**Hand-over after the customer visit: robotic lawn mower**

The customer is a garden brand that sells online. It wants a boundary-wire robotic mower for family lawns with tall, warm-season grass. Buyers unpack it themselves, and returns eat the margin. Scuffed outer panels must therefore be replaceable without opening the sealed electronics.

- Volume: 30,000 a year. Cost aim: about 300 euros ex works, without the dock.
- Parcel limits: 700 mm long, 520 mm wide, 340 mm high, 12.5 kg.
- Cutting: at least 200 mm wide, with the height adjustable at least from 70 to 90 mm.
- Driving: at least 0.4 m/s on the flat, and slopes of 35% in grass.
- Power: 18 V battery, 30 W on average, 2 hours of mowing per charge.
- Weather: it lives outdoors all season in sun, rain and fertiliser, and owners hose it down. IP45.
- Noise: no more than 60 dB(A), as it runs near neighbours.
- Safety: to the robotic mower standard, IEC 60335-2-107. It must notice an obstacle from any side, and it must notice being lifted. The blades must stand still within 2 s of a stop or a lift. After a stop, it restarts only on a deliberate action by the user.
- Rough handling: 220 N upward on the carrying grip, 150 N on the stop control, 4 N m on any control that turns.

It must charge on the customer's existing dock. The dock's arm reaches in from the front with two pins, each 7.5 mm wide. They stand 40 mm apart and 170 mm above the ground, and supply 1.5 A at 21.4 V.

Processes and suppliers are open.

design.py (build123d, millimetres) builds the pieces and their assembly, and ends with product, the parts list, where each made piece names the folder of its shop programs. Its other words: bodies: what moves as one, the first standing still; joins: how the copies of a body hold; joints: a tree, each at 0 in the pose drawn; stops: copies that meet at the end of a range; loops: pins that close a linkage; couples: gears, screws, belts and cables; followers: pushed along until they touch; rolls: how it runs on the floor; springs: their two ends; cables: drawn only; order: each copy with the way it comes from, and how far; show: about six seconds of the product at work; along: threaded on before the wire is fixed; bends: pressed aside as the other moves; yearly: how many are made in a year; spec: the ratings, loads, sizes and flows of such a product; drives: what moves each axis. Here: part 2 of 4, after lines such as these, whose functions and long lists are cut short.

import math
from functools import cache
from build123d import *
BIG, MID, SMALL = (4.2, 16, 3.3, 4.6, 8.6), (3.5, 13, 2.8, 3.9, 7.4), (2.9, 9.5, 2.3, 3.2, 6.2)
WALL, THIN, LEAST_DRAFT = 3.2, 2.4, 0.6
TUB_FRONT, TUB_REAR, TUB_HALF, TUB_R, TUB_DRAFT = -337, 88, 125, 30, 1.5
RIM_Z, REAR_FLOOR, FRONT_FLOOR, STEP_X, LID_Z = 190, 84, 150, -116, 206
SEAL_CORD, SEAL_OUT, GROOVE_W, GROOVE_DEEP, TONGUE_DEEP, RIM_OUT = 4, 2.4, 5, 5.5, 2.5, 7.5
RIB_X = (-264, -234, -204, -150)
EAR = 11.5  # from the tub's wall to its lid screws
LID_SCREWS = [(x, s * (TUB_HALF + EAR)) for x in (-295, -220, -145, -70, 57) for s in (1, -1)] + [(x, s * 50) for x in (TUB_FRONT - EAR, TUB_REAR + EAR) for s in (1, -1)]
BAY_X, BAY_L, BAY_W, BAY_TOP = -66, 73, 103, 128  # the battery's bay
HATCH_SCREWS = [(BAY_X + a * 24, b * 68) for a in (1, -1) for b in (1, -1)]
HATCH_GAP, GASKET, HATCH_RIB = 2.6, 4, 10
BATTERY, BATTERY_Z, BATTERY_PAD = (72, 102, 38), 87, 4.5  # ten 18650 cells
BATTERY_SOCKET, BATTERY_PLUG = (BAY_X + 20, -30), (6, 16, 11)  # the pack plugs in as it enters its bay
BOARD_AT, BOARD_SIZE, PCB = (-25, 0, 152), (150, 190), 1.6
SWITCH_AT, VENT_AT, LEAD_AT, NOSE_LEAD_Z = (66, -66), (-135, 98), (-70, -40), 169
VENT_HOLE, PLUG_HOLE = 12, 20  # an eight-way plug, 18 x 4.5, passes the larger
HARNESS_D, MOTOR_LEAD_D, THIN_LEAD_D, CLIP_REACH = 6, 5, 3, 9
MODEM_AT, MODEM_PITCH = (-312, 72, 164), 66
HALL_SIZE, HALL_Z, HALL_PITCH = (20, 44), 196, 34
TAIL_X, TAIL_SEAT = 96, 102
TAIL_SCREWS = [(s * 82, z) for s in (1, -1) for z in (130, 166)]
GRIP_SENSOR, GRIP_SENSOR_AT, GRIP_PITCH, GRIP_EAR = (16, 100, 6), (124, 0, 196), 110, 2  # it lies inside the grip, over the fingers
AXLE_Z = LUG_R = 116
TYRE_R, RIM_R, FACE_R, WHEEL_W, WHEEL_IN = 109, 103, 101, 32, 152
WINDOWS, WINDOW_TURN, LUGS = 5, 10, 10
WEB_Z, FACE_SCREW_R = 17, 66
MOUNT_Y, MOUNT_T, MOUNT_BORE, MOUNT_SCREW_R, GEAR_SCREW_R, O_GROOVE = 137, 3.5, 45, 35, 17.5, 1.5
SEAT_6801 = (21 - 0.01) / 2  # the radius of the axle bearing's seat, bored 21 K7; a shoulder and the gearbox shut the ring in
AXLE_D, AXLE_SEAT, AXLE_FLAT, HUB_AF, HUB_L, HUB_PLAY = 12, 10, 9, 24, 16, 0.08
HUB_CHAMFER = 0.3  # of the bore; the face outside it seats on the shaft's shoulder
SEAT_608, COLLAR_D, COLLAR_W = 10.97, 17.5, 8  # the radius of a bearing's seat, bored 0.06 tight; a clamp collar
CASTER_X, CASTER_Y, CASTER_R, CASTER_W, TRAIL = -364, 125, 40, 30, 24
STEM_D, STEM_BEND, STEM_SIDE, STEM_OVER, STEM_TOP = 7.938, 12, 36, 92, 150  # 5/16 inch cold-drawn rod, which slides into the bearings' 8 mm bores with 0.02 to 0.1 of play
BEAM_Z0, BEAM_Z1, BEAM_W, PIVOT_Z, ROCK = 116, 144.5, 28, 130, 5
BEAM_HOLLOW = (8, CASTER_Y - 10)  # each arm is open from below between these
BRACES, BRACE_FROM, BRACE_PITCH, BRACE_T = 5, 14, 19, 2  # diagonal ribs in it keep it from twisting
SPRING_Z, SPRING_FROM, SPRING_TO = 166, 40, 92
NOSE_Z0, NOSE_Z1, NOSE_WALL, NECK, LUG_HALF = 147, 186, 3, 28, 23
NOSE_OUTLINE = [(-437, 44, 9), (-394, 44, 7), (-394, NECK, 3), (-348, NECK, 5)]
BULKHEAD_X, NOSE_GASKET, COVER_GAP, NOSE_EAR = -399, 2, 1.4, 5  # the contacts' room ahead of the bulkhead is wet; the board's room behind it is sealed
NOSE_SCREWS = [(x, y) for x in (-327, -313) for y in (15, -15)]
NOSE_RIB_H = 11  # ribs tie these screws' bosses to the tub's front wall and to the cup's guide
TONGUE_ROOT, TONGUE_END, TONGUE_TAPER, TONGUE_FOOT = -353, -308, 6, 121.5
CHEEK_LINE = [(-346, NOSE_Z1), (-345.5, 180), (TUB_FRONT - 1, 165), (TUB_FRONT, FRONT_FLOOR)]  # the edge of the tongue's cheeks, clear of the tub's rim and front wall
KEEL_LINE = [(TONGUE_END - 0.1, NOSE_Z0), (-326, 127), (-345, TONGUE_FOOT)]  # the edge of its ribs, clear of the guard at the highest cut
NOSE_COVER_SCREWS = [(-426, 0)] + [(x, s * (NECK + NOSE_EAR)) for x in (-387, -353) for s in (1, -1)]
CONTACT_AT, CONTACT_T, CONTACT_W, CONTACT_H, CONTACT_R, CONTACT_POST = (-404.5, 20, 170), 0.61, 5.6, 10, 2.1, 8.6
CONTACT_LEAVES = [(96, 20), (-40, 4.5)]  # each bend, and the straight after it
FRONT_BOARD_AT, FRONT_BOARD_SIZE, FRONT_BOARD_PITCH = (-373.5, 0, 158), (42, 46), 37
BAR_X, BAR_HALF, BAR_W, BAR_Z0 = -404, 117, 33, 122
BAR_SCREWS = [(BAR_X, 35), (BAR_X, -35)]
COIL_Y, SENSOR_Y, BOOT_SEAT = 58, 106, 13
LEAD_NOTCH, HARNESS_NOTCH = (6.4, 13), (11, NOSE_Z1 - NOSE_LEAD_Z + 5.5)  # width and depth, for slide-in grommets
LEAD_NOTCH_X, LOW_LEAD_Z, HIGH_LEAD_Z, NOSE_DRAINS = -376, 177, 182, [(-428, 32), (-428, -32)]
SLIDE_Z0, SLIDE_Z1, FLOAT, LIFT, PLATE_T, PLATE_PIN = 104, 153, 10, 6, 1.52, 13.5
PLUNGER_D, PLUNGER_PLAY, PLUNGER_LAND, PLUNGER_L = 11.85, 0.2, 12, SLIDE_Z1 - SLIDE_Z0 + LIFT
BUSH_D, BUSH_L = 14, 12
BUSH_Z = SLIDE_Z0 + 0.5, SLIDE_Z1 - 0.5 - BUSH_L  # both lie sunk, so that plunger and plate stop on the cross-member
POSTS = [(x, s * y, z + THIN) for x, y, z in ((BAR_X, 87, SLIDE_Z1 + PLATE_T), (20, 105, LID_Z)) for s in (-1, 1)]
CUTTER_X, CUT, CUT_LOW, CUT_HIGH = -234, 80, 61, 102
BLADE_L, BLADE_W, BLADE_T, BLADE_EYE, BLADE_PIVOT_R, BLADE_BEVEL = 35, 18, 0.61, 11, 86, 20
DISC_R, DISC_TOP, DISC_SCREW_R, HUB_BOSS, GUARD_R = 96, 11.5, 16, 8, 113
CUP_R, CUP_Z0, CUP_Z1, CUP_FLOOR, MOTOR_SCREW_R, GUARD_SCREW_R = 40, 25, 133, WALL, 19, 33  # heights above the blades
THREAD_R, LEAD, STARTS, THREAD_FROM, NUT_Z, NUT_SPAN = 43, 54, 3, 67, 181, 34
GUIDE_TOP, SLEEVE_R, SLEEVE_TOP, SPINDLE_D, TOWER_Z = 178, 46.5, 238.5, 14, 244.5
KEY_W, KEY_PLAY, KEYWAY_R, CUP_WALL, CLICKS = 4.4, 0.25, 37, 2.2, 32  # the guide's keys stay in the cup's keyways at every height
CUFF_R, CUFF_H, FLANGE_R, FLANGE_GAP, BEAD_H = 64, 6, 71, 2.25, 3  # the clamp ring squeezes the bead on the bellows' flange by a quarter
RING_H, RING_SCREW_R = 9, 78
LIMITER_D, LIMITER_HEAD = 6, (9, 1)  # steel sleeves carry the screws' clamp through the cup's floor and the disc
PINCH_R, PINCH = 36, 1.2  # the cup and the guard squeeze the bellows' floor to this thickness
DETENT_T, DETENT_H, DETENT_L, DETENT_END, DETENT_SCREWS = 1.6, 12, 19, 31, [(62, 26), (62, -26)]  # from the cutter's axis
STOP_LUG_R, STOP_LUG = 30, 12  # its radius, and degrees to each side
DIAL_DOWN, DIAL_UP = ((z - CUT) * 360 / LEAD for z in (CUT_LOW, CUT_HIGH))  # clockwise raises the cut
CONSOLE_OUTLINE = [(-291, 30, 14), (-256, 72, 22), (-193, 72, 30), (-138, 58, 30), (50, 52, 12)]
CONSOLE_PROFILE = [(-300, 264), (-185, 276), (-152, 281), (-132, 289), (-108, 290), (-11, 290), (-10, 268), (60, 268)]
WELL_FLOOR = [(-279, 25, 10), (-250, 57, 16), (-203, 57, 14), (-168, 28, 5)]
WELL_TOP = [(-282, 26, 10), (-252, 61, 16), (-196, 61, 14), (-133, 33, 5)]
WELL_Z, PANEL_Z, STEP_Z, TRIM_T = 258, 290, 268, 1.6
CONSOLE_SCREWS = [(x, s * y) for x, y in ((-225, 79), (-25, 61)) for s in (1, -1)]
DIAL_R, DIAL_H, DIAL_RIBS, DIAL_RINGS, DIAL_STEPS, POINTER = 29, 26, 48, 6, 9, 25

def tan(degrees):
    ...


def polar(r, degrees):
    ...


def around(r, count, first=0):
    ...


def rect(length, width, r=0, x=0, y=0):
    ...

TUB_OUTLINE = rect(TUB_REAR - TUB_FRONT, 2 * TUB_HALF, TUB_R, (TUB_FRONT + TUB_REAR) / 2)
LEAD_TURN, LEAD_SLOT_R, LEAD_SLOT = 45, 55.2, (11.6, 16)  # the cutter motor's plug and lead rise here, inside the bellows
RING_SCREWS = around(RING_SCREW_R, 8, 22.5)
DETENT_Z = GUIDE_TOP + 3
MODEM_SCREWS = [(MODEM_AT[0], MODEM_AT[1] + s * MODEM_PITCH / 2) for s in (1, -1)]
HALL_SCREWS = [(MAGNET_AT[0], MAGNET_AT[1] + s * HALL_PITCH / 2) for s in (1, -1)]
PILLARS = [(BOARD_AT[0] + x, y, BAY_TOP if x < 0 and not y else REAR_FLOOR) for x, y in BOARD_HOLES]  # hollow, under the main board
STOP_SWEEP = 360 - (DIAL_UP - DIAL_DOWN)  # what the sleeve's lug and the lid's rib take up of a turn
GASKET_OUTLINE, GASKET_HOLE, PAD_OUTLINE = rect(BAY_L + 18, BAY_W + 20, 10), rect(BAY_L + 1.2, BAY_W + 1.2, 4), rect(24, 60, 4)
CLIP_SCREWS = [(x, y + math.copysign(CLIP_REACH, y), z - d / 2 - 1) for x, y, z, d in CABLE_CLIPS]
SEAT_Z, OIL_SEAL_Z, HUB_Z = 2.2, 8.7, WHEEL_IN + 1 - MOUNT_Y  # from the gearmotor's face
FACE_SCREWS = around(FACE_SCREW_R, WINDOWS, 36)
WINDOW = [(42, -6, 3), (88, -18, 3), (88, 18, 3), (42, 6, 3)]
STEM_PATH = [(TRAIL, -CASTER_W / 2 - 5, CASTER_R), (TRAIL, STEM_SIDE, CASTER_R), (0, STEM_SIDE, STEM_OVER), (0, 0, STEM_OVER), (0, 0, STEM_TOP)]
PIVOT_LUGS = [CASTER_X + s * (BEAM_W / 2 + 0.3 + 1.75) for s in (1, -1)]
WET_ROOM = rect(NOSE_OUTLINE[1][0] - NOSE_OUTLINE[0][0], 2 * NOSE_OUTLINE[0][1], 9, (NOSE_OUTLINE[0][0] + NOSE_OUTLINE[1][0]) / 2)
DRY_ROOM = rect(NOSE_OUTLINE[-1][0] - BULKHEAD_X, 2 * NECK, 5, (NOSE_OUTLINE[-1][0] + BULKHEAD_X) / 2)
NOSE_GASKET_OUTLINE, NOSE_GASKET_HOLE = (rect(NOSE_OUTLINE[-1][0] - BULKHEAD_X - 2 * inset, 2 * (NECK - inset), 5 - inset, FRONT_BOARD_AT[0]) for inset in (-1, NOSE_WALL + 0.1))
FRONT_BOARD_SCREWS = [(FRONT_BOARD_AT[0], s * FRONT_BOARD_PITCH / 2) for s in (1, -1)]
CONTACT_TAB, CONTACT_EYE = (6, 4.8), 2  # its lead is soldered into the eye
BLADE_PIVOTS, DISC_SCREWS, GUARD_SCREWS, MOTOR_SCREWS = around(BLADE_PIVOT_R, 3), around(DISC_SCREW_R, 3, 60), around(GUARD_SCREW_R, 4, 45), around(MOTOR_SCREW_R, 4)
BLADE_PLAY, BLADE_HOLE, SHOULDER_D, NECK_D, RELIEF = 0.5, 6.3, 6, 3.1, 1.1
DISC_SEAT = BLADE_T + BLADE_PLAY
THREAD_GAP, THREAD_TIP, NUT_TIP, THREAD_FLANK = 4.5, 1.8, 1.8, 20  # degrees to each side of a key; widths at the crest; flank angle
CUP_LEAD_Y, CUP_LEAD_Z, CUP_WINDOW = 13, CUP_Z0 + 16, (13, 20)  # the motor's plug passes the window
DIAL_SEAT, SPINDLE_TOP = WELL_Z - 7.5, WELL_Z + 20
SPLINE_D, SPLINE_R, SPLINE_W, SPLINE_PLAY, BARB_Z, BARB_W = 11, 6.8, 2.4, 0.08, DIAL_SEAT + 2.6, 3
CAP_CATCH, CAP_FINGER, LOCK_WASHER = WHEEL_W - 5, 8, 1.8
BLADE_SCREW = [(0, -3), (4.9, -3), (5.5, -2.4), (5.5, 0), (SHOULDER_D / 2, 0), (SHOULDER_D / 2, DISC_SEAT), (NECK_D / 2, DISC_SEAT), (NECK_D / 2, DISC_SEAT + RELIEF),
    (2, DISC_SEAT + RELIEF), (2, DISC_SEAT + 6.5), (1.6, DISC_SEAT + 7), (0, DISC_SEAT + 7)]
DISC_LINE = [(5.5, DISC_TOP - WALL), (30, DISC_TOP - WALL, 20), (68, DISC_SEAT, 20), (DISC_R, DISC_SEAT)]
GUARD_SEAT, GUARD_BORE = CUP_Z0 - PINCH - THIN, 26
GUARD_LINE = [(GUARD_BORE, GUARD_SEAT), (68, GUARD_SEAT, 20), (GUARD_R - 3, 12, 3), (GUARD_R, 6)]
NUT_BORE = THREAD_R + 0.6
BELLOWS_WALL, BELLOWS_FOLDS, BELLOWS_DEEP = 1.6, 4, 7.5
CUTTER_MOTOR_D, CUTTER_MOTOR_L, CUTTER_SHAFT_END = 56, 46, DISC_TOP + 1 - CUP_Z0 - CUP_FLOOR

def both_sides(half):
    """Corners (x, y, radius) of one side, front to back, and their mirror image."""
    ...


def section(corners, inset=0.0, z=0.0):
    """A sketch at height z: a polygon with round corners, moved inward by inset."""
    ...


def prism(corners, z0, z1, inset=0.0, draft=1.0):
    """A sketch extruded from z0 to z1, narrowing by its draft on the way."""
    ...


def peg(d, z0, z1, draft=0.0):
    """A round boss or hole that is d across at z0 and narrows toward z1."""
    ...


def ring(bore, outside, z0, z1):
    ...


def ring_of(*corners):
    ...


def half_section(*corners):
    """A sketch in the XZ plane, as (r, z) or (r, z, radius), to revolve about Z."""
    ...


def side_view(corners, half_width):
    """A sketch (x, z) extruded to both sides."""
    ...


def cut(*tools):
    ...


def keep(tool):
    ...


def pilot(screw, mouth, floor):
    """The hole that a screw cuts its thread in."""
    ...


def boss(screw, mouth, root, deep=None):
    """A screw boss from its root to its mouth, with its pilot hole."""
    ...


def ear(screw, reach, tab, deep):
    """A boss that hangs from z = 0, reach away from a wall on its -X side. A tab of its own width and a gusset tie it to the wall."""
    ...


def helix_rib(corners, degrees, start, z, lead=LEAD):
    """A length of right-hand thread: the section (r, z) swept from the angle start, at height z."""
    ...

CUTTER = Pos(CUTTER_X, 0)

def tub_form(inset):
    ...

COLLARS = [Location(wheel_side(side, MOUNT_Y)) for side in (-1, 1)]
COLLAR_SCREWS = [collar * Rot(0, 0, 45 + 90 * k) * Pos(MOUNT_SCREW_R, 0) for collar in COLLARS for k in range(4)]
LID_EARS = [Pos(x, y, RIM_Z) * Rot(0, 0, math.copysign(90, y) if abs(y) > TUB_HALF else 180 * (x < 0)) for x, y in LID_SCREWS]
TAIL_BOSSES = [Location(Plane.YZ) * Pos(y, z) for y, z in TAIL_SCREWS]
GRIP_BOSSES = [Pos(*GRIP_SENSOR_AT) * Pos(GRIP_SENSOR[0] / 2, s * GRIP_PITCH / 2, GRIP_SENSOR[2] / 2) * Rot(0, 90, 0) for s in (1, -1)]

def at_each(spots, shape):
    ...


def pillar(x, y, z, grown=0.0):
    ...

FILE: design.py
def make_tub():
    floor, front, wall, guide = REAR_FLOOR + WALL, FRONT_FLOOR + WALL, TUB_FRONT + WALL, CUTTER_X - CUP_R
    detent_screws, ring_screws = ([(CUTTER_X + x, y) for x, y in screws] for screws in (DETENT_SCREWS, RING_SCREWS))
    with BuildPart() as tub:
        add([tub_form(0), prism(TUB_OUTLINE, RIM_Z, RIM_Z - 8, -RIM_OUT), *at_each(LID_EARS, ear(BIG, EAR, 8, 16)), *at_each(COLLARS, peg(52.4, 0, -16, -0.7)),
             *at_each(COLLAR_SCREWS, peg(BIG[4], 0, -16, -0.7) + prism(rect(9, 2.4, 0, -5), 0, -16, draft=-0.7)),
                 *at_each(TAIL_BOSSES, peg(BIG[4], TAIL_SEAT, TUB_REAR - 3, -0.7))])
        groove = prism(TUB_OUTLINE, RIM_Z + 1, RIM_Z - GROOVE_DEEP, -SEAL_OUT - GROOVE_W / 2 - 0.1) - prism(TUB_OUTLINE, RIM_Z - GROOVE_DEEP - 1, RIM_Z + 2,
            GROOVE_W / 2 - SEAL_OUT - 0.1)
        cut(tub_form(WALL), groove, *at_each(COLLARS, peg(MOUNT_BORE, 0, -22, 0.5)), *at_each(COLLARS, peg(50.2, 0, -O_GROOVE)),  # the gland of an O-ring 45 x 2
            *at_each(LID_SCREWS, pilot(BIG, RIM_Z, RIM_Z - 16)), *at_each(COLLAR_SCREWS, pilot(BIG, 0, -13.2)), *at_each(TAIL_BOSSES, pilot(BIG, TAIL_SEAT, TAIL_SEAT - 13.5)))
        add([CUTTER * peg(2 * SLEEVE_R + 4.6, front - 1, GUIDE_TOP + 2, 0.6),
            CUTTER * peg(2 * CUFF_R, FRONT_FLOOR + 1, FRONT_FLOOR - 3.5, 5),  # the cup's guide, and the pilot for the bellows
             *at_each(ring_screws, peg(MID[4] + 0.4, front - 1, front + 9, 1)),
             *[prism(rect(2, 62, 0, x, side * 92), front - 1, front + 8) for x in RIB_X for side in (1, -1)],
                 *[prism(rect(2.2, 2 * TUB_HALF - 8, 0, side * 25.5), floor - 1, floor + 7) for side in (1, -1)],
             *at_each(detent_screws, peg(MID[4], DETENT_Z, front - 1, -0.7)), *at_each(MODEM_SCREWS, peg(SMALL[4], MODEM_AT[2], front - 1, -0.7)),
                 *at_each(NOSE_SCREWS, peg(BIG[4], front - 1, front + 12, 1)),
             *[prism(rect(guide - wall, THIN, 0, (guide + wall) / 2, y), front - 1, front + NOSE_RIB_H) for _, y in NOSE_SCREWS[:2]],
             *[Pos(x, y) * peg(MID[4], z, front - 1, -0.7) for x, y, z in CLIP_SCREWS], *at_each(HATCH_SCREWS, peg(BIG[4], floor - 1, floor + 12, 1)),
                 *at_each(HATCH_SCREWS, peg(BIG[4], floor - 1, REAR_FLOOR - HATCH_GAP)),
             *[pillar(*spot, 2.3) for spot in PILLARS], *[Pos(x, y) * peg(SMALL[4], BOARD_AT[2], BOARD_AT[2] - 10, -0.7) for x, y, z in PILLARS]])
        cut(*[CUTTER * bore for bore in (peg(2 * CUFF_R - 4.6, FRONT_FLOOR - 3.5, FRONT_FLOOR, 1), peg(2 * THREAD_R + 4.6, GUIDE_TOP, FRONT_FLOOR - 1, 0.6),
            peg(2 * SLEEVE_R + 0.5, GUIDE_TOP, GUIDE_TOP + 3), Rot(0, 0, LEAD_TURN) * prism(rect(*LEAD_SLOT, 3, LEAD_SLOT_R), FRONT_FLOOR - 1, front + 1, draft=0))],
            *at_each(detent_screws, pilot(MID, DETENT_Z, front + 2)), *at_each(MODEM_SCREWS, pilot(SMALL, MODEM_AT[2], MODEM_AT[2] - 9)),
                *at_each(NOSE_SCREWS, pilot(BIG, FRONT_FLOOR, front + 10.4)),
            *at_each(HATCH_SCREWS, pilot(BIG, REAR_FLOOR - HATCH_GAP, floor + 10)), *at_each(ring_screws, pilot(MID, FRONT_FLOOR, front + 7.4)),
                *[pillar(*spot) for spot in PILLARS], *[Pos(x, y) * pilot(SMALL, BOARD_AT[2], BOARD_AT[2] - 9) for x, y, z in PILLARS],
            *[Pos(x, y) * pilot(MID, z, z - 12.5) for x, y, z in CLIP_SCREWS],
                prism(rect(BATTERY_PLUG[0] + 4.4, BATTERY_PLUG[1] + 4.4, 0, *BATTERY_SOCKET), BAY_TOP - 1, BAY_TOP + 4, draft=0),
                *[Plane.YZ * Pos(0, NOSE_LEAD_Z) * peg(d, x - 6, x + 6) for d, x in ((PLUG_HOLE, TUB_FRONT), (VENT_HOLE, TUB_REAR))],
            prism(rect(13, 19.3, 0, *SWITCH_AT), REAR_FLOOR - 1, floor + 1, draft=0))  # for a rocker switch 19 x 13
        tip, root = KEYWAY_R + KEY_PLAY, THREAD_R + 3
        key = prism(rect(root - tip, KEY_W, 0.8, (root + tip) / 2), FRONT_FLOOR, GUIDE_TOP - 0.5, draft=0.5)
        add([CUTTER * Rot(0, 0, 90 * k) * key for k in range(4)])  # the guide's keys
    return tub.part


def make_lid_seal():
    with BuildPart() as seal:
        path = section(TUB_OUTLINE, -SEAL_OUT).outer_wire()
        with BuildSketch(Plane(path @ 0, z_dir=path % 0)):
            Circle(SEAL_CORD / 2)
        sweep(path=path)
    return seal.part


def lid_form(inset):
    with BuildPart() as form:
        add(prism(TUB_OUTLINE, RIM_Z - bool(inset), LID_Z - inset, inset, 3))
        fillet(form.edges().group_by(Axis.Z)[-1], 5 - inset)
        add(CUTTER * peg(2 * (SLEEVE_R + 5.6 - inset), RIM_Z + 2, TOWER_Z - inset, 1))
    return form.part


def sector(r0, r1, start, end, z0, z1):
    return Rot(0, 0, start) * Solid.revolve(half_section(*rect(r1 - r0, z1 - z0, 0, (r0 + r1) / 2, (z0 + z1) / 2)), end - start, Axis.Z)


def make_lid():
    under = LID_Z - WALL
    with BuildPart() as lid:
        add(lid_form(0))
        add(prism(TUB_OUTLINE, RIM_Z, RIM_Z + WALL, -RIM_OUT))
        with Locations(*LID_EARS):
            add([peg(BIG[4] + 2, 0, WALL), prism(rect(EAR - 2, BIG[4] + 1.8, 0, 1 - EAR / 2), 0, WALL, draft=0)])
            cut(peg(BIG[3], 0, WALL))
        cut(lid_form(WALL))
        add(prism(TUB_OUTLINE, RIM_Z, RIM_Z - TONGUE_DEEP, -SEAL_OUT - 1.3, 0) - prism(TUB_OUTLINE, RIM_Z, RIM_Z - TONGUE_DEEP, 1.3 - SEAL_OUT, 0))
        for x in (-160, -100, -40):  # ribs under the top
            add(prism(rect(2, 2 * TUB_HALF - 5, 0, x + 8), under + 1, under - 7))
        with Locations(CUTTER):  # seat for a shaft seal 14 x 22 x 4, and the rib that ends the dial's turn
            add(peg(27, TOWER_Z - 1, TOWER_Z + 4, 1))
            cut(peg(22, TOWER_Z, TOWER_Z + 5), peg(22.8, TOWER_Z + 4, TOWER_Z + 3.2, 30), peg(SPINDLE_D + 0.45, TOWER_Z - WALL - 1, TOWER_Z))
            add(sector(STOP_LUG_R - 1.5, STOP_LUG_R + 1.5, STOP_LUG - DIAL_DOWN, STOP_SWEEP - STOP_LUG - DIAL_DOWN, SLEEVE_TOP + 0.3, TOWER_Z - 1))
        with Locations(*CONSOLE_SCREWS, *[post[:2] for post in POSTS[2:]]):
            add(peg(MID[4], under + 1, under - 10, 1))
            cut(pilot(MID, LID_Z, under - 8.2))
        with Locations(*HALL_SCREWS):
            boss(SMALL, HALL_Z, under + 1, 8.4)
        cut(Pos(*VENT_AT) * peg(VENT_HOLE, under - 1, LID_Z + 1), Pos(*LEAD_AT) * peg(PLUG_HOLE, under - 1, LID_Z + 1))
    return lid.part


def make_battery_hatch():
    top = REAR_FLOOR - HATCH_GAP
    with BuildPart() as hatch:
        add(prism(rect(BAY_L + 22, 150, 10, BAY_X), top, top - WALL))
        for x in (-22, 0, 22):  # ribs that carry the battery
            add(prism(rect(2, BAY_W - 12, 0, BAY_X + x), top - 1, BATTERY_Z))
        for x in (-42, -11, 11, 42):  # ribs that keep it flat on its gasket
            add(prism(rect(2.4, 146, 0, BAY_X + x), top - 1, top - WALL - HATCH_RIB) & Plane.YZ * prism([(-72, top), (-72, top - WALL - 1),
                (-40, top - WALL - HATCH_RIB), (40, top - WALL - HATCH_RIB), (72, top - WALL - 1), (72, top)], BAY_X - 50, BAY_X + 50, draft=0))
        add(prism(rect(BAY_L + 1, BAY_W + 1, 4, BAY_X), top - 1, REAR_FLOOR + 2) - prism(rect(BAY_L - 3, BAY_W - 3, 2, BAY_X),
            REAR_FLOOR + 2, top - 1))  # the lip that locates hatch and gasket
        with Locations(*HATCH_SCREWS):
            cut(peg(BIG[3], top - WALL, top))
    return hatch.part


def make_hatch_gasket():
    with BuildPart() as gasket:
        with BuildSketch():
            add(section(GASKET_OUTLINE))
            cut(section(GASKET_HOLE))
        extrude(amount=GASKET)
    return gasket.part


def make_battery_pad():
    with BuildPart() as pad:
        add(prism(PAD_OUTLINE, 0, BATTERY_PAD, draft=0))
    return pad.part


def tail_form(inset):
    """Drawn from behind: (y, z) sketches, run along x."""
    body = [(-137, 108, 10), (137, 108, 10), (137, 209, 10), (66, 226, 40), (-66, 226, 40), (-137, 209, 10)]
    with BuildPart() as form:
        add(Plane.YZ * prism(body, TAIL_X - bool(inset), 124 - inset, inset, 4))
        fillet(form.edges().group_by(Axis.X)[-1], 7 - inset)
        for low, high, half in ((113, 150, 76), (188, 220, 70)):  # bumper and grip
            add(Plane.YZ * prism(rect(2 * half, high - low, 10, 0, (low + high) / 2), 112, 146 - inset, inset, 6))
    return form.part


def ear_notches():
    """The lid's rear ears and their driver pass here, so that the lid comes off with the tail in place."""
    return [Plane.YZ * prism(rect(13, 12, 0, y, 224), TAIL_X, x + 7, draft=2) for x, y in LID_SCREWS[-2:]]


def make_tail():
    with BuildPart() as tail:
        add(tail_form(0))
        cut(tail_form(WALL))
        for z in (124, 131.5, 139):
            add(Plane.YZ * prism(rect(110, 3.2, 1, 0, z), 145, 148.5, draft=8))
        cut(*ear_notches())
        for y, z in TAIL_SCREWS:
            with Locations(Plane.YZ * Pos(y, z)):
                add(peg(13.6, TAIL_SEAT, 123, -1))
                cut(peg(9, TAIL_SEAT + WALL, 126, -1), peg(BIG[3], TAIL_SEAT, TAIL_SEAT + WALL))
        with Locations(*GRIP_BOSSES):
            boss(SMALL, 0, 146 - WALL + 1 - GRIP_SENSOR_AT[0] - GRIP_SENSOR[0] / 2)
    return tail.part


# ---------------------------------------------------------------- drive wheels; Z runs outward along the axle
def make_motor_mount():
    with BuildPart() as mount:
        add([peg(60, 0, MOUNT_T, 2), peg(27.6, 0, OIL_SEAL_Z + 4.5, 1.5), peg(MOUNT_BORE - 0.3, 0, -3, 2)])
        with PolarLocations(MOUNT_SCREW_R, 4, 45):
            add(prism([(-9, -8), (5.5, -5.5, 4), (5.5, 5.5, 4), (-9, 8)], 0, MOUNT_T, draft=2))
            cut(peg(BIG[3], 0, MOUNT_T, -3))
        with PolarLocations(GEAR_SCREW_R, 4):
            cut(peg(4.2, MOUNT_T, 0, -3))  # narrowest under the bonded seal
        cut(Solid.revolve(half_section((0, -3), (21.25, -3), (21.1, 0), (12.7, 0), (12.55, SEAT_Z - 0.1), (10.8, SEAT_Z - 0.1), (SEAT_6801, SEAT_Z + 0.3),
            (SEAT_6801, SEAT_Z + 5), (9.1, SEAT_Z + 5),  # bearing 6801
                                       (9, OIL_SEAL_Z), (SEAT_6801, OIL_SEAL_Z), (SEAT_6801, OIL_SEAL_Z + 4), (11, OIL_SEAL_Z + 4.5), (0, OIL_SEAL_Z + 4.5)),
                                           360, Axis.Z))  # shaft seal 12 x 21 x 4
    return mount.part


def flatted(d, flat, z0, z1, draft=0.0):
    """A round with one flat, which looks along +X."""
    return peg(d, z0, z1, draft) - prism(rect(d, 2 * d, 0, flat), z0, z1, draft=-draft)


def hexagon(af):
    return [(*p, 1) for p in around(af / math.sqrt(3), 6)]


def make_wheel_hub():
    with BuildPart() as hub:
        add(prism(hexagon(HUB_AF), 0, HUB_L, draft=0))
        cut(flatted(AXLE_SEAT + HUB_PLAY, AXLE_FLAT + HUB_PLAY, 0, HUB_L))
        for face, floor in ((0, HUB_CHAMFER), (HUB_L, HUB_L - HUB_CHAMFER)):  # each chamfer ends in a flat, so that its punch has no feather edge
            cut(flatted(AXLE_SEAT + HUB_PLAY + 2 * HUB_CHAMFER, AXLE_FLAT + HUB_PLAY + 2 * HUB_CHAMFER, face, floor, 30))
    return hub.part


def make_wheel():
    with BuildPart() as wheel:
        revolve(half_section((4.2, WEB_Z), (RIM_R - 3.2, WEB_Z), (RIM_R - 2.8, 0), (RIM_R - 0.2, 0), (RIM_R, WEB_Z), (RIM_R - 0.2, WHEEL_W - 1),
            (RIM_R - 2.8, WHEEL_W - 1), (RIM_R - 3.1, WEB_Z + 3), (4.2, WEB_Z + 3)), Axis.Z)
        with PolarLocations(57.5, 2 * WINDOWS, 18):
            add(prism(rect(87, 2.2), WEB_Z + 1, 4))
        add(prism(hexagon(HUB_AF + 7), WEB_Z + 1, 1))
        cut(prism(hexagon(HUB_AF + 0.15), WEB_Z, 0, draft=-0.5), peg(8.4, WEB_Z, WEB_Z + 3))
        with Locations(*FACE_SCREWS):
            cut(peg(MID[3], WEB_Z, WEB_Z + 3))
    return wheel.part


def make_tyre():
    mid = WHEEL_W / 2 + 1
    with BuildPart() as tyre:
        revolve(half_section((RIM_R - 0.2, 0), (TYRE_R - 2, 0, 2), (TYRE_R - 1.5, mid), (TYRE_R - 2, WHEEL_W + 1, 2), (FACE_R + 0.3, WHEEL_W + 1),
            (FACE_R + 0.3, WHEEL_W - 1), (RIM_R - 0.2, WHEEL_W - 1), (RIM_R, WEB_Z)), Axis.Z)
        lug = [(TYRE_R - 4, -5), (LUG_R, -2, 0.8), (LUG_R, 2, 0.8), (TYRE_R - 4, 5)]
        for first, end in ((10, WHEEL_W - 2), (28, 2)):  # two staggered rows, and short teeth between them
            with PolarLocations(0, LUGS, first):
                add(prism(lug, mid, end))
        with PolarLocations(0, 2 * LUGS, 19):
            add(prism([(x, y * 0.7, *r) for x, y, *r in lug], mid - 5, mid + 5, 0.2, 0))
    return tyre.part


def make_wheel_face():
    back, front = WHEEL_W - 1, WHEEL_W + 1.4
    panel = [(36, -9, 4), (82, -34, 5), (92, 0, 80), (82, 34, 5), (36, 9, 4)]
    with BuildPart() as face:
        add(peg(2 * FACE_R, back, front))
        with PolarLocations(0, WINDOWS, 36):  # sunk panels between the windows
            add(prism(panel, back, back - 2, -1.4, 20))
            cut(prism(panel, front, front - 2, 0, 35))
        with PolarLocations(0, WINDOWS):
            add(prism(WINDOW, back, back - 4, -1.8))
            cut(prism(WINDOW, front, back - 4))
        with Locations(*FACE_SCREWS):
            boss(MID, WEB_Z + 3, back - 1, 10.5)
        add(peg(30, back, CAP_CATCH, 1))
        cut(peg(26, front, CAP_CATCH, LEAST_DRAFT), prism(rect(5, 6, 0, 15), front, front - 0.9, draft=0))  # a blade goes in at the notch, to lift the cap
    return face.part


def make_hub_cap():
    """Two fingers snap 0.4 behind the wheel face's bore."""
    front, foot = WHEEL_W + 1.4, CAP_CATCH - 2.6
    with BuildPart() as cap:
        revolve(half_section((0, front + 2.4), (14.5, front + 1.6, 1), (15, front), (12.9, front), (12.8, foot), (11.5, foot), (11.4, front), (0, front + 0.6)), Axis.Z)
        add(ring_of((12.4, foot), (12.8, foot), (13.35, CAP_CATCH - 0.9), (13.35, CAP_CATCH - 0.5), (12.8, CAP_CATCH),
            (12.4, CAP_CATCH)) & prism(rect(30, CAP_FINGER + 1), foot, front, draft=0))
        for side in (1, -1):
            cut(prism(rect(30, 1.4, 0, 0, side * (CAP_FINGER / 2 + 0.6)), foot, front - 0.5))
    return cap.part


# ---------------------------------------------------------------- casters, rocking beam, nose and cross-member
def make_caster_stem():
    with BuildPart() as stem:
        with BuildLine() as path:
            FilletPolyline(*STEM_PATH, radius=STEM_BEND)
        with BuildSketch(Plane(STEM_PATH[0], z_dir=(0, 1, 0))):
            Circle(STEM_D / 2)
        sweep(path=path.line)
        chamfer([f.outer_wire().edge() for f in stem.faces().filter_by(GeomType.PLANE)], 0.5)
    return stem.part


def make_caster_wheel():
    """Z runs along its axle. It takes two 608 bearings."""
    w, r = CASTER_W / 2, CASTER_R
    half = [(9.9, w - 7), (SEAT_608, w - 7), (SEAT_608, w - 0.4), (11.4, w), (13.4, w), (13.7, 1.5), (r - 3.8, 1.5), (r - 3.6, w), (r - 2, w, 0.8), (r - 0.6, 9, 20)]
    with BuildPart() as wheel:
        revolve(half_section(*half, (r + 0.1, 0, 40), *[(c[0], -c[1], *c[2:]) for c in half[::-1]], (9.75, 0)), Axis.Z)
    return wheel.part


def beam_pockets():
    """The corners (x, y) of the pockets in one arm, to the middle of the ribs that zigzag from the pivot to the bearings' boss."""
    reach = BEAM_W / 2 - 1 - WALL + BRACE_T / 2
    zigzag = [(reach * (-1) ** k, BRACE_FROM + k * BRACE_PITCH) for k in range(BRACES + 1)]
    start, end = BEAM_HOLLOW
    first = [(-reach, start), (reach, start), *zigzag[:2]]
    last = [*zigzag[-2:], (zigzag[-1][0], end), (zigzag[-2][0], end)]
    return [first, *[zigzag[k:k + 3] for k in range(BRACES - 1)], last]


def make_caster_beam():
    """Its origin lies under the pivot."""
    w = BEAM_W / 2
    with BuildPart() as beam:
        add(prism(rect(BEAM_W - 2, 2 * CASTER_Y - 10), BEAM_Z0, BEAM_Z1))
        with Locations((0, CASTER_Y), (0, -CASTER_Y)):
            add(peg(BEAM_W + 1, BEAM_Z0, BEAM_Z1, 1))
        bosses = [Pos(0, side * CASTER_Y) * peg(BEAM_W - 0.6, BEAM_Z0, BEAM_Z1, -1) for side in (1, -1)]
        cut(*[prism([(x, side * y, 2.5) for x, y in pocket], BEAM_Z0, BEAM_Z1 - WALL, BRACE_T / 2, LEAST_DRAFT) - bosses for pocket in beam_pockets() for side in (1, -1)])
        cut(prism(rect(BEAM_W + 2, 12.4), BEAM_Z0, PIVOT_Z))
        cut(prism(rect(BEAM_W - 2 - 2 * WALL, 12, 2), BEAM_Z1, PIVOT_Z + 5))
        add(Plane.YZ * Pos(0, PIVOT_Z) * peg(14.4, -w, w))
        cut(Plane.YZ * Pos(0, PIVOT_Z) * peg(8.2, -w, w))
        with Locations((0, CASTER_Y), (0, -CASTER_Y)):  # seats for two 608 bearings
            cut(Solid.revolve(half_section((0, BEAM_Z0), (11.4, BEAM_Z0), (SEAT_608, BEAM_Z0 + 1.5), (SEAT_608, BEAM_Z0 + 7), (9.9, BEAM_Z0 + 7), (10.1, BEAM_Z1 - 7),
                (SEAT_608, BEAM_Z1 - 7), (SEAT_608, BEAM_Z1 - 1.5), (11.4, BEAM_Z1), (0, BEAM_Z1)), 360, Axis.Z))
        for side in (1, -1):  # eyes for the centring springs
            add(Plane.YZ * prism([(side * (SPRING_TO - 16), BEAM_Z1 - 1), (side * (SPRING_TO + 9), BEAM_Z1 - 1), (side * (SPRING_TO + 8), SPRING_Z + 4, 2),
                (side * (SPRING_TO - 4), SPRING_Z + 4, 2), (side * (SPRING_TO - 4), SPRING_Z - 4), (side * SPRING_TO, SPRING_Z - 4.3), (side * SPRING_TO, SPRING_Z - 9)],
                -1.5, 1.5, draft=0))
            cut(Plane.YZ * Pos(side * (SPRING_TO + 2), SPRING_Z) * peg(3, -2, 2))
    return beam.part


def nose_form(inset):
    return prism(both_sides(NOSE_OUTLINE), NOSE_Z1 + bool(inset), NOSE_Z0 + inset, inset)

# Where a lead enters the dry room, with X out of the wall: from the left, the right, the contacts and the tub
NOSE_NOTCHES = [(Pos(x, y, NOSE_Z1) * Rot(0, 0, turn), size) for x, y, turn, size in ((LEAD_NOTCH_X, -NECK, -90, LEAD_NOTCH), (LEAD_NOTCH_X, NECK, 90, LEAD_NOTCH),
    (BULKHEAD_X, 0, 180, LEAD_NOTCH), (NOSE_OUTLINE[-1][0], 0, 0, HARNESS_NOTCH))]


def notch(width, deep):
    return prism(rect(8, width, 0, -NOSE_WALL / 2), 0, -deep)


def tongue_plan(start, r=0):
    """The tongue's outline from x = start to past its end. It narrows toward the rear, to pass between the clamp ring's ears."""
    return both_sides([(x, NECK - 0.1 - (x - TONGUE_ROOT) * tan(TONGUE_TAPER), corner) for x, corner in ((start, r), (TONGUE_END + 10, 0))])


def nose_tongue():
    """Lies under the tub. The nose's side walls run on along it, as cheeks over it and ribs under it; the wall between the ribs is the pivot's rear lug."""
    back, floor, lug = NOSE_OUTLINE[-1][0], NOSE_Z0 + NOSE_WALL, PIVOT_LUGS[0]
    side = [(TONGUE_ROOT, NOSE_Z1), *CHEEK_LINE, (TONGUE_END, floor), *KEEL_LINE, (lug - 1.65, TONGUE_FOOT), (lug - 1.9, NOSE_Z0), (TONGUE_ROOT, NOSE_Z0)]
    over = prism(tongue_plan(back + 0.1 - NOSE_WALL, NOSE_WALL + 2), NOSE_Z1 + 1, floor, NOSE_WALL)
    under = prism(tongue_plan(lug + 1.6 - 3.6, NOSE_WALL + 2), TONGUE_FOOT, NOSE_Z0, 3.6, LEAST_DRAFT)
    return (prism(tongue_plan(TONGUE_ROOT), NOSE_Z1, TONGUE_FOOT) & side_view(side, NECK)) - [over, under]


def make_nose_housing():
    floor, front = NOSE_Z0 + NOSE_WALL, NOSE_OUTLINE[0][0]
    with BuildPart() as nose:
        add([nose_form(0), nose_tongue()])
        add(prism([(front + 1, -9), (front + 1, 9), (front - 8, 0, 1.5)], NOSE_Z1, NOSE_Z0 + 8))  # the wedge that centres the dock's arm
        add([Pos(x, y, NOSE_Z1) * Rot(0, 0, math.copysign(90, y)) * ear(MID, NOSE_EAR, NOSE_WALL, 12) for x, y in NOSE_COVER_SCREWS[1:]])
        cut(prism(WET_ROOM, NOSE_Z1 + 1, floor, NOSE_WALL) - prism(DRY_ROOM, NOSE_Z1 + 2, floor - 1, 0, -0.5), prism(DRY_ROOM, NOSE_Z1 + 1, floor, NOSE_WALL),
            prism([(front + 4, -8), (front + 4, 8), (front - 4, 0, 0.8)], NOSE_Z1, NOSE_Z0 + 11))
        lug = [(-LUG_HALF + 0.1, NOSE_Z0 + 1), (-LUG_HALF + 0.4, PIVOT_Z + 2), (0, PIVOT_Z - 10, 12), (LUG_HALF - 0.4, PIVOT_Z + 2), (LUG_HALF - 0.1, NOSE_Z0 + 1)]
        x = PIVOT_LUGS[1]
        add(Plane.YZ * prism(lug, x - 3, x + 3, draft=0) & prism(rect(3.8, 60, 0, x), NOSE_Z0 + 1, PIVOT_Z - 10, draft=0.55))  # the pivot's front lug
        cut(Plane.YZ * Pos(0, PIVOT_Z) * peg(8, CASTER_X - 20, CASTER_X + 20))
        for side in (1, -1):
            add(prism(rect(8, SPRING_FROM + 4 - NECK + 2, 2, CASTER_X, side * (SPRING_FROM + 4 + NECK - 2) / 2), SPRING_Z - 1.5, SPRING_Z + 1.5, draft=0))
            cut(Pos(CASTER_X, side * (SPRING_FROM - 2)) * peg(3, SPRING_Z - 2, SPRING_Z + 2))
            with Locations((0, side * CONTACT_AT[1])):  # a contact drops over a post onto a ledge, with two ribs at its back
                post, low, high = CONTACT_AT[0] - CONTACT_T - 0.1 - CONTACT_POST / 2, CONTACT_AT[2] - CONTACT_H / 2, CONTACT_AT[2] + CONTACT_H / 2
                add([Pos(post, 0) * peg(CONTACT_POST - 0.2, high - 1, floor - 1, -0.5), prism(rect(2, 15, 0, post), low, floor - 1, draft=-0.5)])
                for start, top in ((post + 2, low), (CONTACT_AT[0] + 0.2, high - 1)):
                    add([prism(rect(BULKHEAD_X + 1 - start, 1.6, 0, (BULKHEAD_X + 1 + start) / 2, y), top, floor - 1, draft=-0.5) for y in (-2.6, 2.6)])
                cut(Pos(post, 0) * peg(5, high, floor, LEAST_DRAFT), prism(rect(8, 10, 0, front + 1), NOSE_Z1, low - 1, draft=2))  # for the dock's pin
        cut(*[wall * notch(*size) for wall, size in NOSE_NOTCHES])
        with Locations(*FRONT_BOARD_SCREWS):
            boss(SMALL, FRONT_BOARD_AT[2], floor - 1, 8.6)
        with Locations(NOSE_COVER_SCREWS[0]):
            boss(MID, NOSE_Z1, floor - 1, 12)
            cut(peg(5, NOSE_Z0, NOSE_Z1 - 14, 1))
        cut(*at_each(NOSE_COVER_SCREWS[1:], pilot(MID, NOSE_Z1, NOSE_Z1 - 10.4)))
        with Locations(*NOSE_SCREWS, *BAR_SCREWS, *NOSE_DRAINS):
            cut(peg(BIG[3], NOSE_Z0, floor))
    return nose.part


def make_nose_cover():
    """It seats on its feet and on the wet room's rim, and so squeezes the dry room's gasket by 30%."""
    front, under = NOSE_OUTLINE[0][0], NOSE_Z1 + COVER_GAP
    top = under + THIN
    with BuildPart() as cover:
        add([prism(WET_ROOM, NOSE_Z1, top), prism([(front + 1, -9), (front + 1, 9), (front - 8, 0, 1.5)], NOSE_Z1, top)])
        cut(prism(WET_ROOM, NOSE_Z1, under, THIN), prism(NOSE_GASKET_OUTLINE, NOSE_Z1, under, -0.3))
        add(prism(rect(NOSE_OUTLINE[-1][0] + 1 - BULKHEAD_X, 2 * (NECK + NOSE_EAR + 4), 3, FRONT_BOARD_AT[0] + 0.5), under, top))
        add(prism(DRY_ROOM, under, NOSE_Z1 - 2, NOSE_WALL + 0.3, 0) - prism(DRY_ROOM, under, NOSE_Z1 - 2, NOSE_WALL + 1.8, 0))
        add([prism(rect(2, 14, 0, CONTACT_AT[0] - 6, side * CONTACT_AT[1]), under + 1, CONTACT_AT[2] + CONTACT_H / 2 + 0.2) for side in (1, -1)])  # keep the contacts down
        with Locations(*NOSE_COVER_SCREWS):
            add(peg(MID[4], under + 1, NOSE_Z1))
            cut(peg(MID[3], NOSE_Z1, top))
    return cover.part


def make_nose_gasket():
    with BuildPart() as gasket:
        with BuildSketch():
            add(section(NOSE_GASKET_OUTLINE))
            cut(section(NOSE_GASKET_HOLE))
        extrude(amount=NOSE_GASKET)
    return gasket.part


def slide_in_grommet(size, holes):
    """Lies in a notch of the nose's wall, whose outside is z = 0, with y = 0 under the gasket. holes: (z in the nose, the lead's diameter).

    A knife slits it from the top through its holes, so that finished leads are laid in; the notch presses the slit shut, and it isn't drawn
    """
    width, deep = size
    with BuildPart() as grommet:
        add(prism(rect(width, deep + 0.4, 0, 0, 0.2 - deep / 2), 0, -NOSE_WALL - 0.2, draft=0))
        add([prism(rect(width + 2, deep + 1, 1, 0, -0.5 - deep / 2), 0, 1.2, draft=0),
            prism(rect(width + 2, deep - 1.2, 1, 0, -1.6 - deep / 2), -NOSE_WALL - 0.2, -NOSE_WALL - 1.4, draft=0)])
        cut(*[Pos(0, z - NOSE_Z1) * peg(d - 0.3, -5, 2) for z, d in holes])
    return grommet.part


def make_lead_grommet():
    return slide_in_grommet(LEAD_NOTCH, [(LOW_LEAD_Z, THIN_LEAD_D), (HIGH_LEAD_Z, THIN_LEAD_D)])


def make_harness_grommet():
    return slide_in_grommet(HARNESS_NOTCH, [(NOSE_LEAD_Z, HARNESS_D)])


def make_charging_contact():
    """Two long leaves with flared tips rise from its back, and grip the dock's pin, 7.5 wide, with 5 N each. A pin at the side of its slot strains one to 340 MPa."""
    t, r, (long, wide) = CONTACT_T, CONTACT_R, CONTACT_TAB
    with BuildPart() as contact:
        with BuildSketch():
            Rectangle(CONTACT_H, CONTACT_W)
            with Locations(((CONTACT_H + long) / 2, 0)):
                Rectangle(long, wide)
                Circle(CONTACT_EYE / 2, mode=Mode.SUBTRACT)
        extrude(amount=t)
        end = Location(Plane((-CONTACT_H / 2, CONTACT_W / 2, t / 2), (0, 0, -1), (1, 0, 0)))  # the middle of the strip, which runs on along Y
        for angle, length in CONTACT_LEAVES:
            way = math.copysign(1, angle)
            centre = end * Pos(-way * (r + t / 2), 0)
            add(centre * sector(r, r + t, *((0, angle) if way > 0 else (180 + angle, 180)), 0, CONTACT_H))
            end = centre * Rot(0, 0, angle) * Pos(way * (r + t / 2), 0)
            add(end * prism(rect(t, length, 0, 0, length / 2), 0, CONTACT_H, draft=0))
            end *= Pos(0, length)
        mirror(about=Plane.XZ)
    return contact.part


def make_cross_member():
    top = NOSE_Z0
    with BuildPart() as bar:
        add(prism(rect(BAR_W, 2 * BAR_HALF, 7, BAR_X), BAR_Z0, top))
        cut(prism(rect(BAR_W, 2 * BAR_HALF, 7, BAR_X), BAR_Z0, top - WALL, WALL))
        for y in (-17, 17):
            add(prism(rect(BAR_W - 3, 2, 0, BAR_X, y), top - 1, BAR_Z0 + 4))
        with Locations(*BAR_SCREWS):
            add(peg(BIG[4], top - 1, top - 16, 1))
            cut(pilot(BIG, top, top - 14))
        for side in (1, -1):
            with Locations((BAR_X, side * POSTS[1][1])):
                add([peg(19.4, top - 1, SLIDE_Z0, 0.5), peg(18.6, top - 1, SLIDE_Z1, 1), prism(rect(BAR_W - 3, 2.2), top - 1, BAR_Z0 + 1, draft=0.6),
                    Pos(0, -side * PLATE_PIN) * peg(4.4, top - 1, SLIDE_Z1 + LIFT + 3, 1)])
                cut(peg(PLUNGER_D + 0.5, SLIDE_Z1, SLIDE_Z0, -0.5), peg(BUSH_D - 0.05, SLIDE_Z0, BUSH_Z[0] + BUSH_L),
                    peg(BUSH_D - 0.05, SLIDE_Z1, BUSH_Z[1]))  # seats for two bushes, bored 0.05 tight
            with Locations((BAR_X, side * COIL_Y)):
                add(peg(23, top - 1, top - BOOT_SEAT, 1))
                cut(peg(18, top, top - BOOT_SEAT, 0.5))
            with Locations((BAR_X, side * SENSOR_Y)):
                cut(peg(8.3, top, top - WALL))  # for an M8 sensor
    return bar.part


def make_coil_boot():
    """Its barb snaps under its seat, and it grips the coil by 0.6."""
    with BuildPart() as boot:
        revolve(half_section((0, -BOOT_SEAT - 2.5), (8.4, -BOOT_SEAT - 2.5), (9.7, -BOOT_SEAT), (9.1, -BOOT_SEAT), (9.2, 0), (10.5, 0), (10.5, 2), (6.4, 2), (5.7, 1.2),
            (5.7, -BOOT_SEAT), (0, -BOOT_SEAT)), Axis.Z)
    return boot.part


# ---------------------------------------------------------------- cutter and height unit; z = 0 is the blades' underside, but for sleeve, detent, bellows, clamp ring and dial
def make_blade():
    """Its origin is its pivot; both long edges are ground."""
    run = (BLADE_T - 0.05) / tan(BLADE_BEVEL)
    with BuildPart() as blade:
        with BuildSketch():
            with Locations((BLADE_L / 2 - BLADE_EYE, 0)):
                Rectangle(BLADE_L, BLADE_W)
            Circle(BLADE_HOLE / 2, mode=Mode.SUBTRACT)
        extrude(amount=BLADE_T)
        for side in (1, -1):
            cut(Plane.YZ * prism([(side * BLADE_W / 2, 0.05), (side * BLADE_W / 2, BLADE_T), (side * (BLADE_W / 2 - run), BLADE_T)], -BLADE_EYE, BLADE_L, draft=0))
    return blade.part


def make_blade_screw():
    """Its shoulder seats on the insert. The locking patch on its thread is left off"""
    with BuildPart() as screw:
        revolve(half_section(*BLADE_SCREW), Axis.Z)
        cut(prism(around(3 / math.sqrt(3), 6), -3, -1, draft=0))  # hexagon socket 3
    return screw.part


def dish(points, wall):
    """The section of a dish whose underside runs through the points."""
    return half_section(*points, *[(p[0], p[1] + wall, *p[2:]) for p in points[::-1]])


def make_cutting_disc():
    with BuildPart() as disc:
        revolve(dish(DISC_LINE, WALL), Axis.Z)
        with Locations(*BLADE_PIVOTS):
            add(peg(11, DISC_SEAT + 1, DISC_SEAT + 8, 1))
            cut(peg(5, DISC_SEAT, DISC_SEAT + 8))  # for an M4 insert
        with Locations(*DISC_SCREWS):
            cut(peg(LIMITER_D - 0.05, DISC_TOP - WALL, DISC_TOP))
    return disc.part


def make_cutter_hub():
    with BuildPart() as hub:
        revolve(half_section((2.15, DISC_TOP - 2), (5, DISC_TOP - 2), (5.35, DISC_TOP - 1.5), (5.35, DISC_TOP), (21, DISC_TOP), (20.9, DISC_TOP + 2.5),
            (7.7, DISC_TOP + 2.5, 1), (7.5, DISC_TOP + 9.5), (2.15, DISC_TOP + 9.5)), Axis.Z)
        with Locations(*DISC_SCREWS):
            add(peg(8.8, DISC_TOP + 1, DISC_TOP + HUB_BOSS, 1.5))
            cut(peg(4, DISC_TOP, DISC_TOP + HUB_BOSS))  # tapped M4
        cut(flatted(8.03, 7.03, DISC_TOP + 1, DISC_TOP + 10, -LEAST_DRAFT))
        chamfer(hub.faces().sort_by(Axis.Z)[-1].inner_wires()[0].edges(), 0.6)
    return hub.part


def make_cutter_guard():
    with BuildPart() as guard:
        revolve(dish(GUARD_LINE, THIN), Axis.Z)
        add(ring(2 * GUARD_BORE, 2 * PINCH_R - 0.4, GUARD_SEAT + 1, CUP_Z0))
        with Locations(*GUARD_SCREWS):
            cut(peg(MID[3], GUARD_SEAT, CUP_Z0))
    return guard.part


def thread_section(root, tip, half_tip):
    spread = abs(tip - root) * tan(THREAD_FLANK)
    return [(root, -half_tip - spread), (tip, -half_tip), (tip, half_tip), (root, half_tip + spread)]


def cup_window(grown=0.0):
    return Plane.YZ * prism(rect(*CUP_WINDOW, 4, CUP_LEAD_Y, CUP_LEAD_Z), CUP_R + 1, CUP_R - 10, -grown)


def make_motor_cup():
    floor, slack, motor = CUP_Z0 + CUP_FLOOR, KEY_W / 2 + KEY_PLAY, CUTTER_MOTOR_D / 2 + 0.1
    ribs = []
    for start in range(STARTS):
        for quarter in range(-6, 7):  # the thread is broken by four keyways
            z = NUT_Z - CUT + LEAD * (quarter / 4 + THREAD_GAP / 360 - start / STARTS + 1 / (2 * STARTS))
            span = min(90 - 2 * THREAD_GAP, (CUP_Z1 - 2.5 - z) * 360 / LEAD)
            if z > THREAD_FROM + 3 and span > 10:
                ribs.append(helix_rib(thread_section(CUP_R - 0.5, THREAD_R, THREAD_TIP / 2), span, 90 * quarter + THREAD_GAP, z))
    with BuildPart() as cup:
        add(peg(2 * CUP_R, CUP_Z0, CUP_Z1, 0.1))
        add(ribs)
        add(peg(2 * THREAD_R, CUP_Z0, floor, 1))
        channel = prism(rect(10, KEY_W + 2 * (KEY_PLAY + CUP_WALL), 1.5, KEYWAY_R - CUP_WALL + 5), CUP_Z1 + 1, floor - 1, 0.5, -0.5)
        cut(peg(2 * (CUP_R - CUP_WALL), CUP_Z1, floor, 0.55) - [Rot(0, 0, 90 * k) * channel for k in range(4)])
        with PolarLocations(0, 4):  # keyways, flared at the top, where the guide's keys enter
            cut(prism([(KEYWAY_R, -slack), (THREAD_R, -slack - 0.1), (THREAD_R, slack + 0.1), (KEYWAY_R, slack)], floor, CUP_Z1, draft=0),
                prism(rect(6, 2 * slack + 1.2, 0, KEYWAY_R + 2.4), CUP_Z1, CUP_Z1 - 2, draft=20))
        add([peg(21, CUP_Z0 + 1, CUP_Z0 - 3, 1), ring(2 * GUARD_BORE - 4, 2 * GUARD_BORE - 0.3, CUP_Z0 - 2, CUP_Z0 + 1)])  # the seal's boss, and the guard's pilot
        cut(peg(16, CUP_Z0 - 3, CUP_Z0 + 1.5), peg(16.8, CUP_Z0 - 3, CUP_Z0 - 2.2, 30), peg(10, CUP_Z0, floor))  # shaft seal 8 x 16 x 4
        with Locations(*MOTOR_SCREWS):
            cut(peg(LIMITER_D - 0.05, CUP_Z0, floor))
        centring = side_view([(motor, floor - 1), (motor + 0.3, floor + 20), (motor + 4, floor + 26), (CUP_R - 1.5, floor + 26), (CUP_R - 1.5, floor - 1)], 2)
        with PolarLocations(0, 4, 45):  # ribs that centre the motor before its shaft meets the seal, and bosses for the guard
            add([centring & prism(rect(4 * CUP_R, 2.2), floor - 1, floor + 26, draft=LEAST_DRAFT), Pos(GUARD_SCREW_R, 0) * peg(MID[4], floor - 1, floor + 10, 1)])
        cut(*at_each(GUARD_SCREWS, pilot(MID, CUP_Z0, floor + 8.5)), cup_window())
    return cup.part


def nut_teeth(corners, span=NUT_SPAN):
    """A length of thread for each tooth of the sleeve. They bear on the cup's upper and lower flanks in turn."""
    flank = (LEAD / STARTS - THREAD_TIP - NUT_TIP) / 2 - (THREAD_R - CUP_R - 0.4) * tan(THREAD_FLANK) - 0.15
    return [helix_rib(corners, span, k * 180 / STARTS - span / 2, NUT_Z + (LEAD / STARTS / 2 - flank if k % 2 else flank) - LEAD * span / 720) for k in range(2 * STARTS)]


def nut_windows():
    wedge = prism([polar(r, side * (NUT_SPAN / 2 + 1)) for r, side in ((20, -1), (60, -1), (60, 1), (20, 1))], NUT_Z - 10, NUT_Z + 70, draft=-1)
    blades = nut_teeth([(CUP_R - 0.4, 0), (NUT_BORE + 0.6, 0), (NUT_BORE + 1.3, 62), (CUP_R - 1.4, 62)], NUT_SPAN + 8)
    return [blade & Rot(0, 0, k * 180 / STARTS) * wedge for k, blade in enumerate(blades)]


def splined(grown, z0, z1):
    """The spindle's end: a round with three keys, so that the dial goes on one way only."""
    key = prism(rect(SPLINE_R + grown, SPLINE_W + 2 * grown, 0, (SPLINE_R + grown) / 2), z0, z1, draft=LEAST_DRAFT)
    return peg(SPLINE_D + 2 * grown, z0, z1, LEAST_DRAFT) + [Rot(0, 0, turn) * key for turn in (90, 180, 270)]


def make_height_sleeve():
    """Six short lengths of thread in its mouth carry the cup; a window in the roof lies over each."""
    roof, r = SLEEVE_TOP - 2.5, SPLINE_D / 2
    with BuildPart() as sleeve:
        revolve(half_section((NUT_BORE + 0.5, GUIDE_TOP), (SLEEVE_R, GUIDE_TOP), (SLEEVE_R - 0.6, SLEEVE_TOP), (0, SLEEVE_TOP), (0, roof), (NUT_BORE - 0.1, roof)), Axis.Z)
        add([ring_of((0, SLEEVE_TOP - 1), (SPINDLE_D / 2 + 0.1, SLEEVE_TOP - 1), (SPINDLE_D / 2 - 0.03, DIAL_SEAT - 1.6), (SPINDLE_D / 2 - 0.7, DIAL_SEAT), (0, DIAL_SEAT)),
            splined(0, DIAL_SEAT - 2, SPINDLE_TOP)])  # the journal's cone opens the seal's lip
        keep(ring_of((0, GUIDE_TOP), (60, GUIDE_TOP), (60, SLEEVE_TOP + 1), (r + 4.3, SPINDLE_TOP - 7), (r - 1, SPINDLE_TOP), (0, SPINDLE_TOP)))  # the lead-in
        add(side_view([(r - 0.6, BARB_Z - 0.6), (r + 0.5, BARB_Z + 0.5), (r + 0.5, BARB_Z + 0.9), (r - 0.6, BARB_Z + 4)], BARB_W / 2))  # catches 0.4 in the dial's tab
        cut(peg(7.4, roof, SPINDLE_TOP - 2.5, LEAST_DRAFT), *nut_windows())
        add(nut_teeth(thread_section(NUT_BORE + 1, CUP_R + 0.4, NUT_TIP / 2)))
        with PolarLocations(SLEEVE_R - 0.2, CLICKS, 180 / CLICKS):
            add(peg(3, DETENT_Z - 0.5, DETENT_Z + DETENT_H + 0.5, 0.8))
        add(sector(STOP_LUG_R - 2, STOP_LUG_R + 2, -STOP_LUG, STOP_LUG, SLEEVE_TOP - 1, SLEEVE_TOP + 2.4))
    return sleeve.part


def make_detent():
    """A springy bridge, screwed at both ends, whose nose lies between two ribs of the sleeve. It holds the cutter against its weight and the bellows."""
    x, nose, t, top = SLEEVE_R + 3.6, SLEEVE_R - 0.9, DETENT_T, DETENT_Z + DETENT_H
    half = [(x, 3), (x, DETENT_L + t), (66, DETENT_L + t), (66, DETENT_L), (x + t, DETENT_L), (x + t, 2.2)]
    with BuildPart() as detent:
        add(prism([(nose, 0, 1.2), *half, (nose + 2.6, 0), *[(a, -b) for a, b in half[::-1]]], DETENT_Z, top, draft=0.5))
        foot = prism([(x, DETENT_L), (67, DETENT_L), (67, DETENT_END, 4), (57, DETENT_END, 4), (x, DETENT_L + 3)], DETENT_Z, DETENT_Z + t, draft=0)
        add([foot, foot.mirror(Plane.XZ)])
        with Locations(*DETENT_SCREWS):
            cut(peg(MID[3], DETENT_Z, DETENT_Z + t))
    return detent.part


def make_cutter_bellows():
    """Its origin is the cup's foot. Its floor is a gasket, and a bead on its flange seals against the tub."""
    seat, r, wall = FRONT_FLOOR - FLANGE_GAP - CUT - CUP_Z0, CUFF_R - BELLOWS_DEEP, BELLOWS_WALL
    creases, bead = 2 * BELLOWS_FOLDS - 1, FLANGE_R - 2.2
    folds = [(r + BELLOWS_DEEP * (k % 2), CUFF_H / 2 + k * (seat - 1.5 * CUFF_H) / creases) for k in range(creases + 1)]
    outside = [(x + 2.2, z) for x, z in folds]
    flange = [(CUFF_R, seat + wall), (bead - 1.4, seat + wall), (bead - 0.5, seat + BEAD_H), (bead + 0.5, seat + BEAD_H), (bead + 1.4, seat + wall), (FLANGE_R, seat + wall),
        (FLANGE_R, seat), (CUFF_R + 2.2, seat)]
    with BuildPart() as bellows:
        revolve(half_section((PINCH_R, -PINCH), (PINCH_R, 0.3), (r, 0.3), *folds, *flange, *outside[::-1], (r + 2.2, -PINCH)), Axis.Z)
    return bellows.part


def make_clamp_ring():
    """Its origin lies on the tub's floor, where it seats. It slips up over the bellows' folds."""
    bore, r = CUFF_R + 2.6, FLANGE_R + 0.3
    with BuildPart() as clamp:
        revolve(half_section((r + 0.1, 0), (r + 2, 0), (r + 1.8, -RING_H), (r + 0.2, -RING_H), (r, -FLANGE_GAP - THIN), (bore, -FLANGE_GAP - THIN), (bore, -FLANGE_GAP - 0.5),
            (bore + 0.5, -FLANGE_GAP), (r, -FLANGE_GAP)), Axis.Z)
        with PolarLocations(RING_SCREW_R, len(RING_SCREWS), 22.5):
            add(prism([(r + 0.8 - RING_SCREW_R, -6), (4.2, -4, 3), (4.2, 4, 3), (r + 0.8 - RING_SCREW_R, 6)], 0, -WALL))
            cut(peg(MID[3], 0, -WALL))
    return clamp.part


def make_dial():
    """Its origin is the middle of the well's floor."""
    top, seat, catch, r = 1 + DIAL_H, DIAL_SEAT - WELL_Z, BARB_Z - WELL_Z, SPLINE_D / 2
    with BuildPart() as dial:
        revolve(half_section((DIAL_R - 2.2, 1), (DIAL_R, 1), (DIAL_R - 0.6, top - 5), (DIAL_R - 2.6, top - 0.6, 2), (0, top), (0, top - 2.4), (DIAL_R - 4, top - 2.6),
            (DIAL_R - 2.7, top - 5.5)), Axis.Z)
        with PolarLocations(0, DIAL_RIBS):
            add(prism([(DIAL_R - 1, -1.85), (DIAL_R + 0.7, -0.35), (DIAL_R + 0.7, 0.35), (DIAL_R - 1, 1.85)], 1, top - 7, draft=0))
        pitch = (top - 8) / DIAL_RINGS
        cut(*[ring_of((DIAL_R + 1, z - 0.7), (DIAL_R + 0.1, z - 0.2), (DIAL_R + 0.1, z + 0.2), (DIAL_R + 1, z + 0.7)) for z in (1 + k * pitch for k in range(1, DIAL_RINGS))],
            ring_of((DIAL_R, top - 6.6), (DIAL_R - 1.1, top - 6.3), (DIAL_R - 1.1, top - 5.7), (DIAL_R, top - 5.4)))  # the knurl's rings, and the groove under the cap
        add(splined(1.9, top - 1.5, seat))
        cut(splined(SPLINE_PLAY, seat, top - 2.4))
        for side in (1, -1):  # a tab between two slits, with a window for the spindle's barb
            cut(prism(rect(6, 1.2, 0, r + 0.5, side * 3.7), seat, seat + 12, draft=LEAST_DRAFT))
        cut(prism(rect(4, BARB_W + 0.6, 0, r + 0.5), catch, catch + 3.2, draft=0))
        add(Rot(0, 0, POINTER) * prism(rect(13, 3, 1, 18), top - 1, top + 0.5, draft=0))  # the pointer
    return dial.part


# ---------------------------------------------------------------- console
def roof(drop, low):
    """All that lies under the console's top line, lowered by drop."""
    line = [(x - drop * (abs(x + 10.5) < 1), z - drop) for x, z in CONSOLE_PROFILE]
    return side_view([(line[0][0], low), *[(x, z, 20 * (0 < k < 5)) for k, (x, z) in enumerate(line)], (line[-1][0], low)], 100)


def console_form(inset):
    with BuildPart() as form:
        add(prism(both_sides(CONSOLE_OUTLINE), LID_Z - bool(inset), PANEL_Z + 2, inset, 1.5))
        keep(roof(inset, LID_Z - 5))
        loft([section(both_sides(WELL_FLOOR), -inset, WELL_Z - inset), section(both_sides(WELL_TOP), -inset * 1.1, PANEL_Z + 3)], ruled=True, mode=Mode.SUBTRACT)
    return form.part
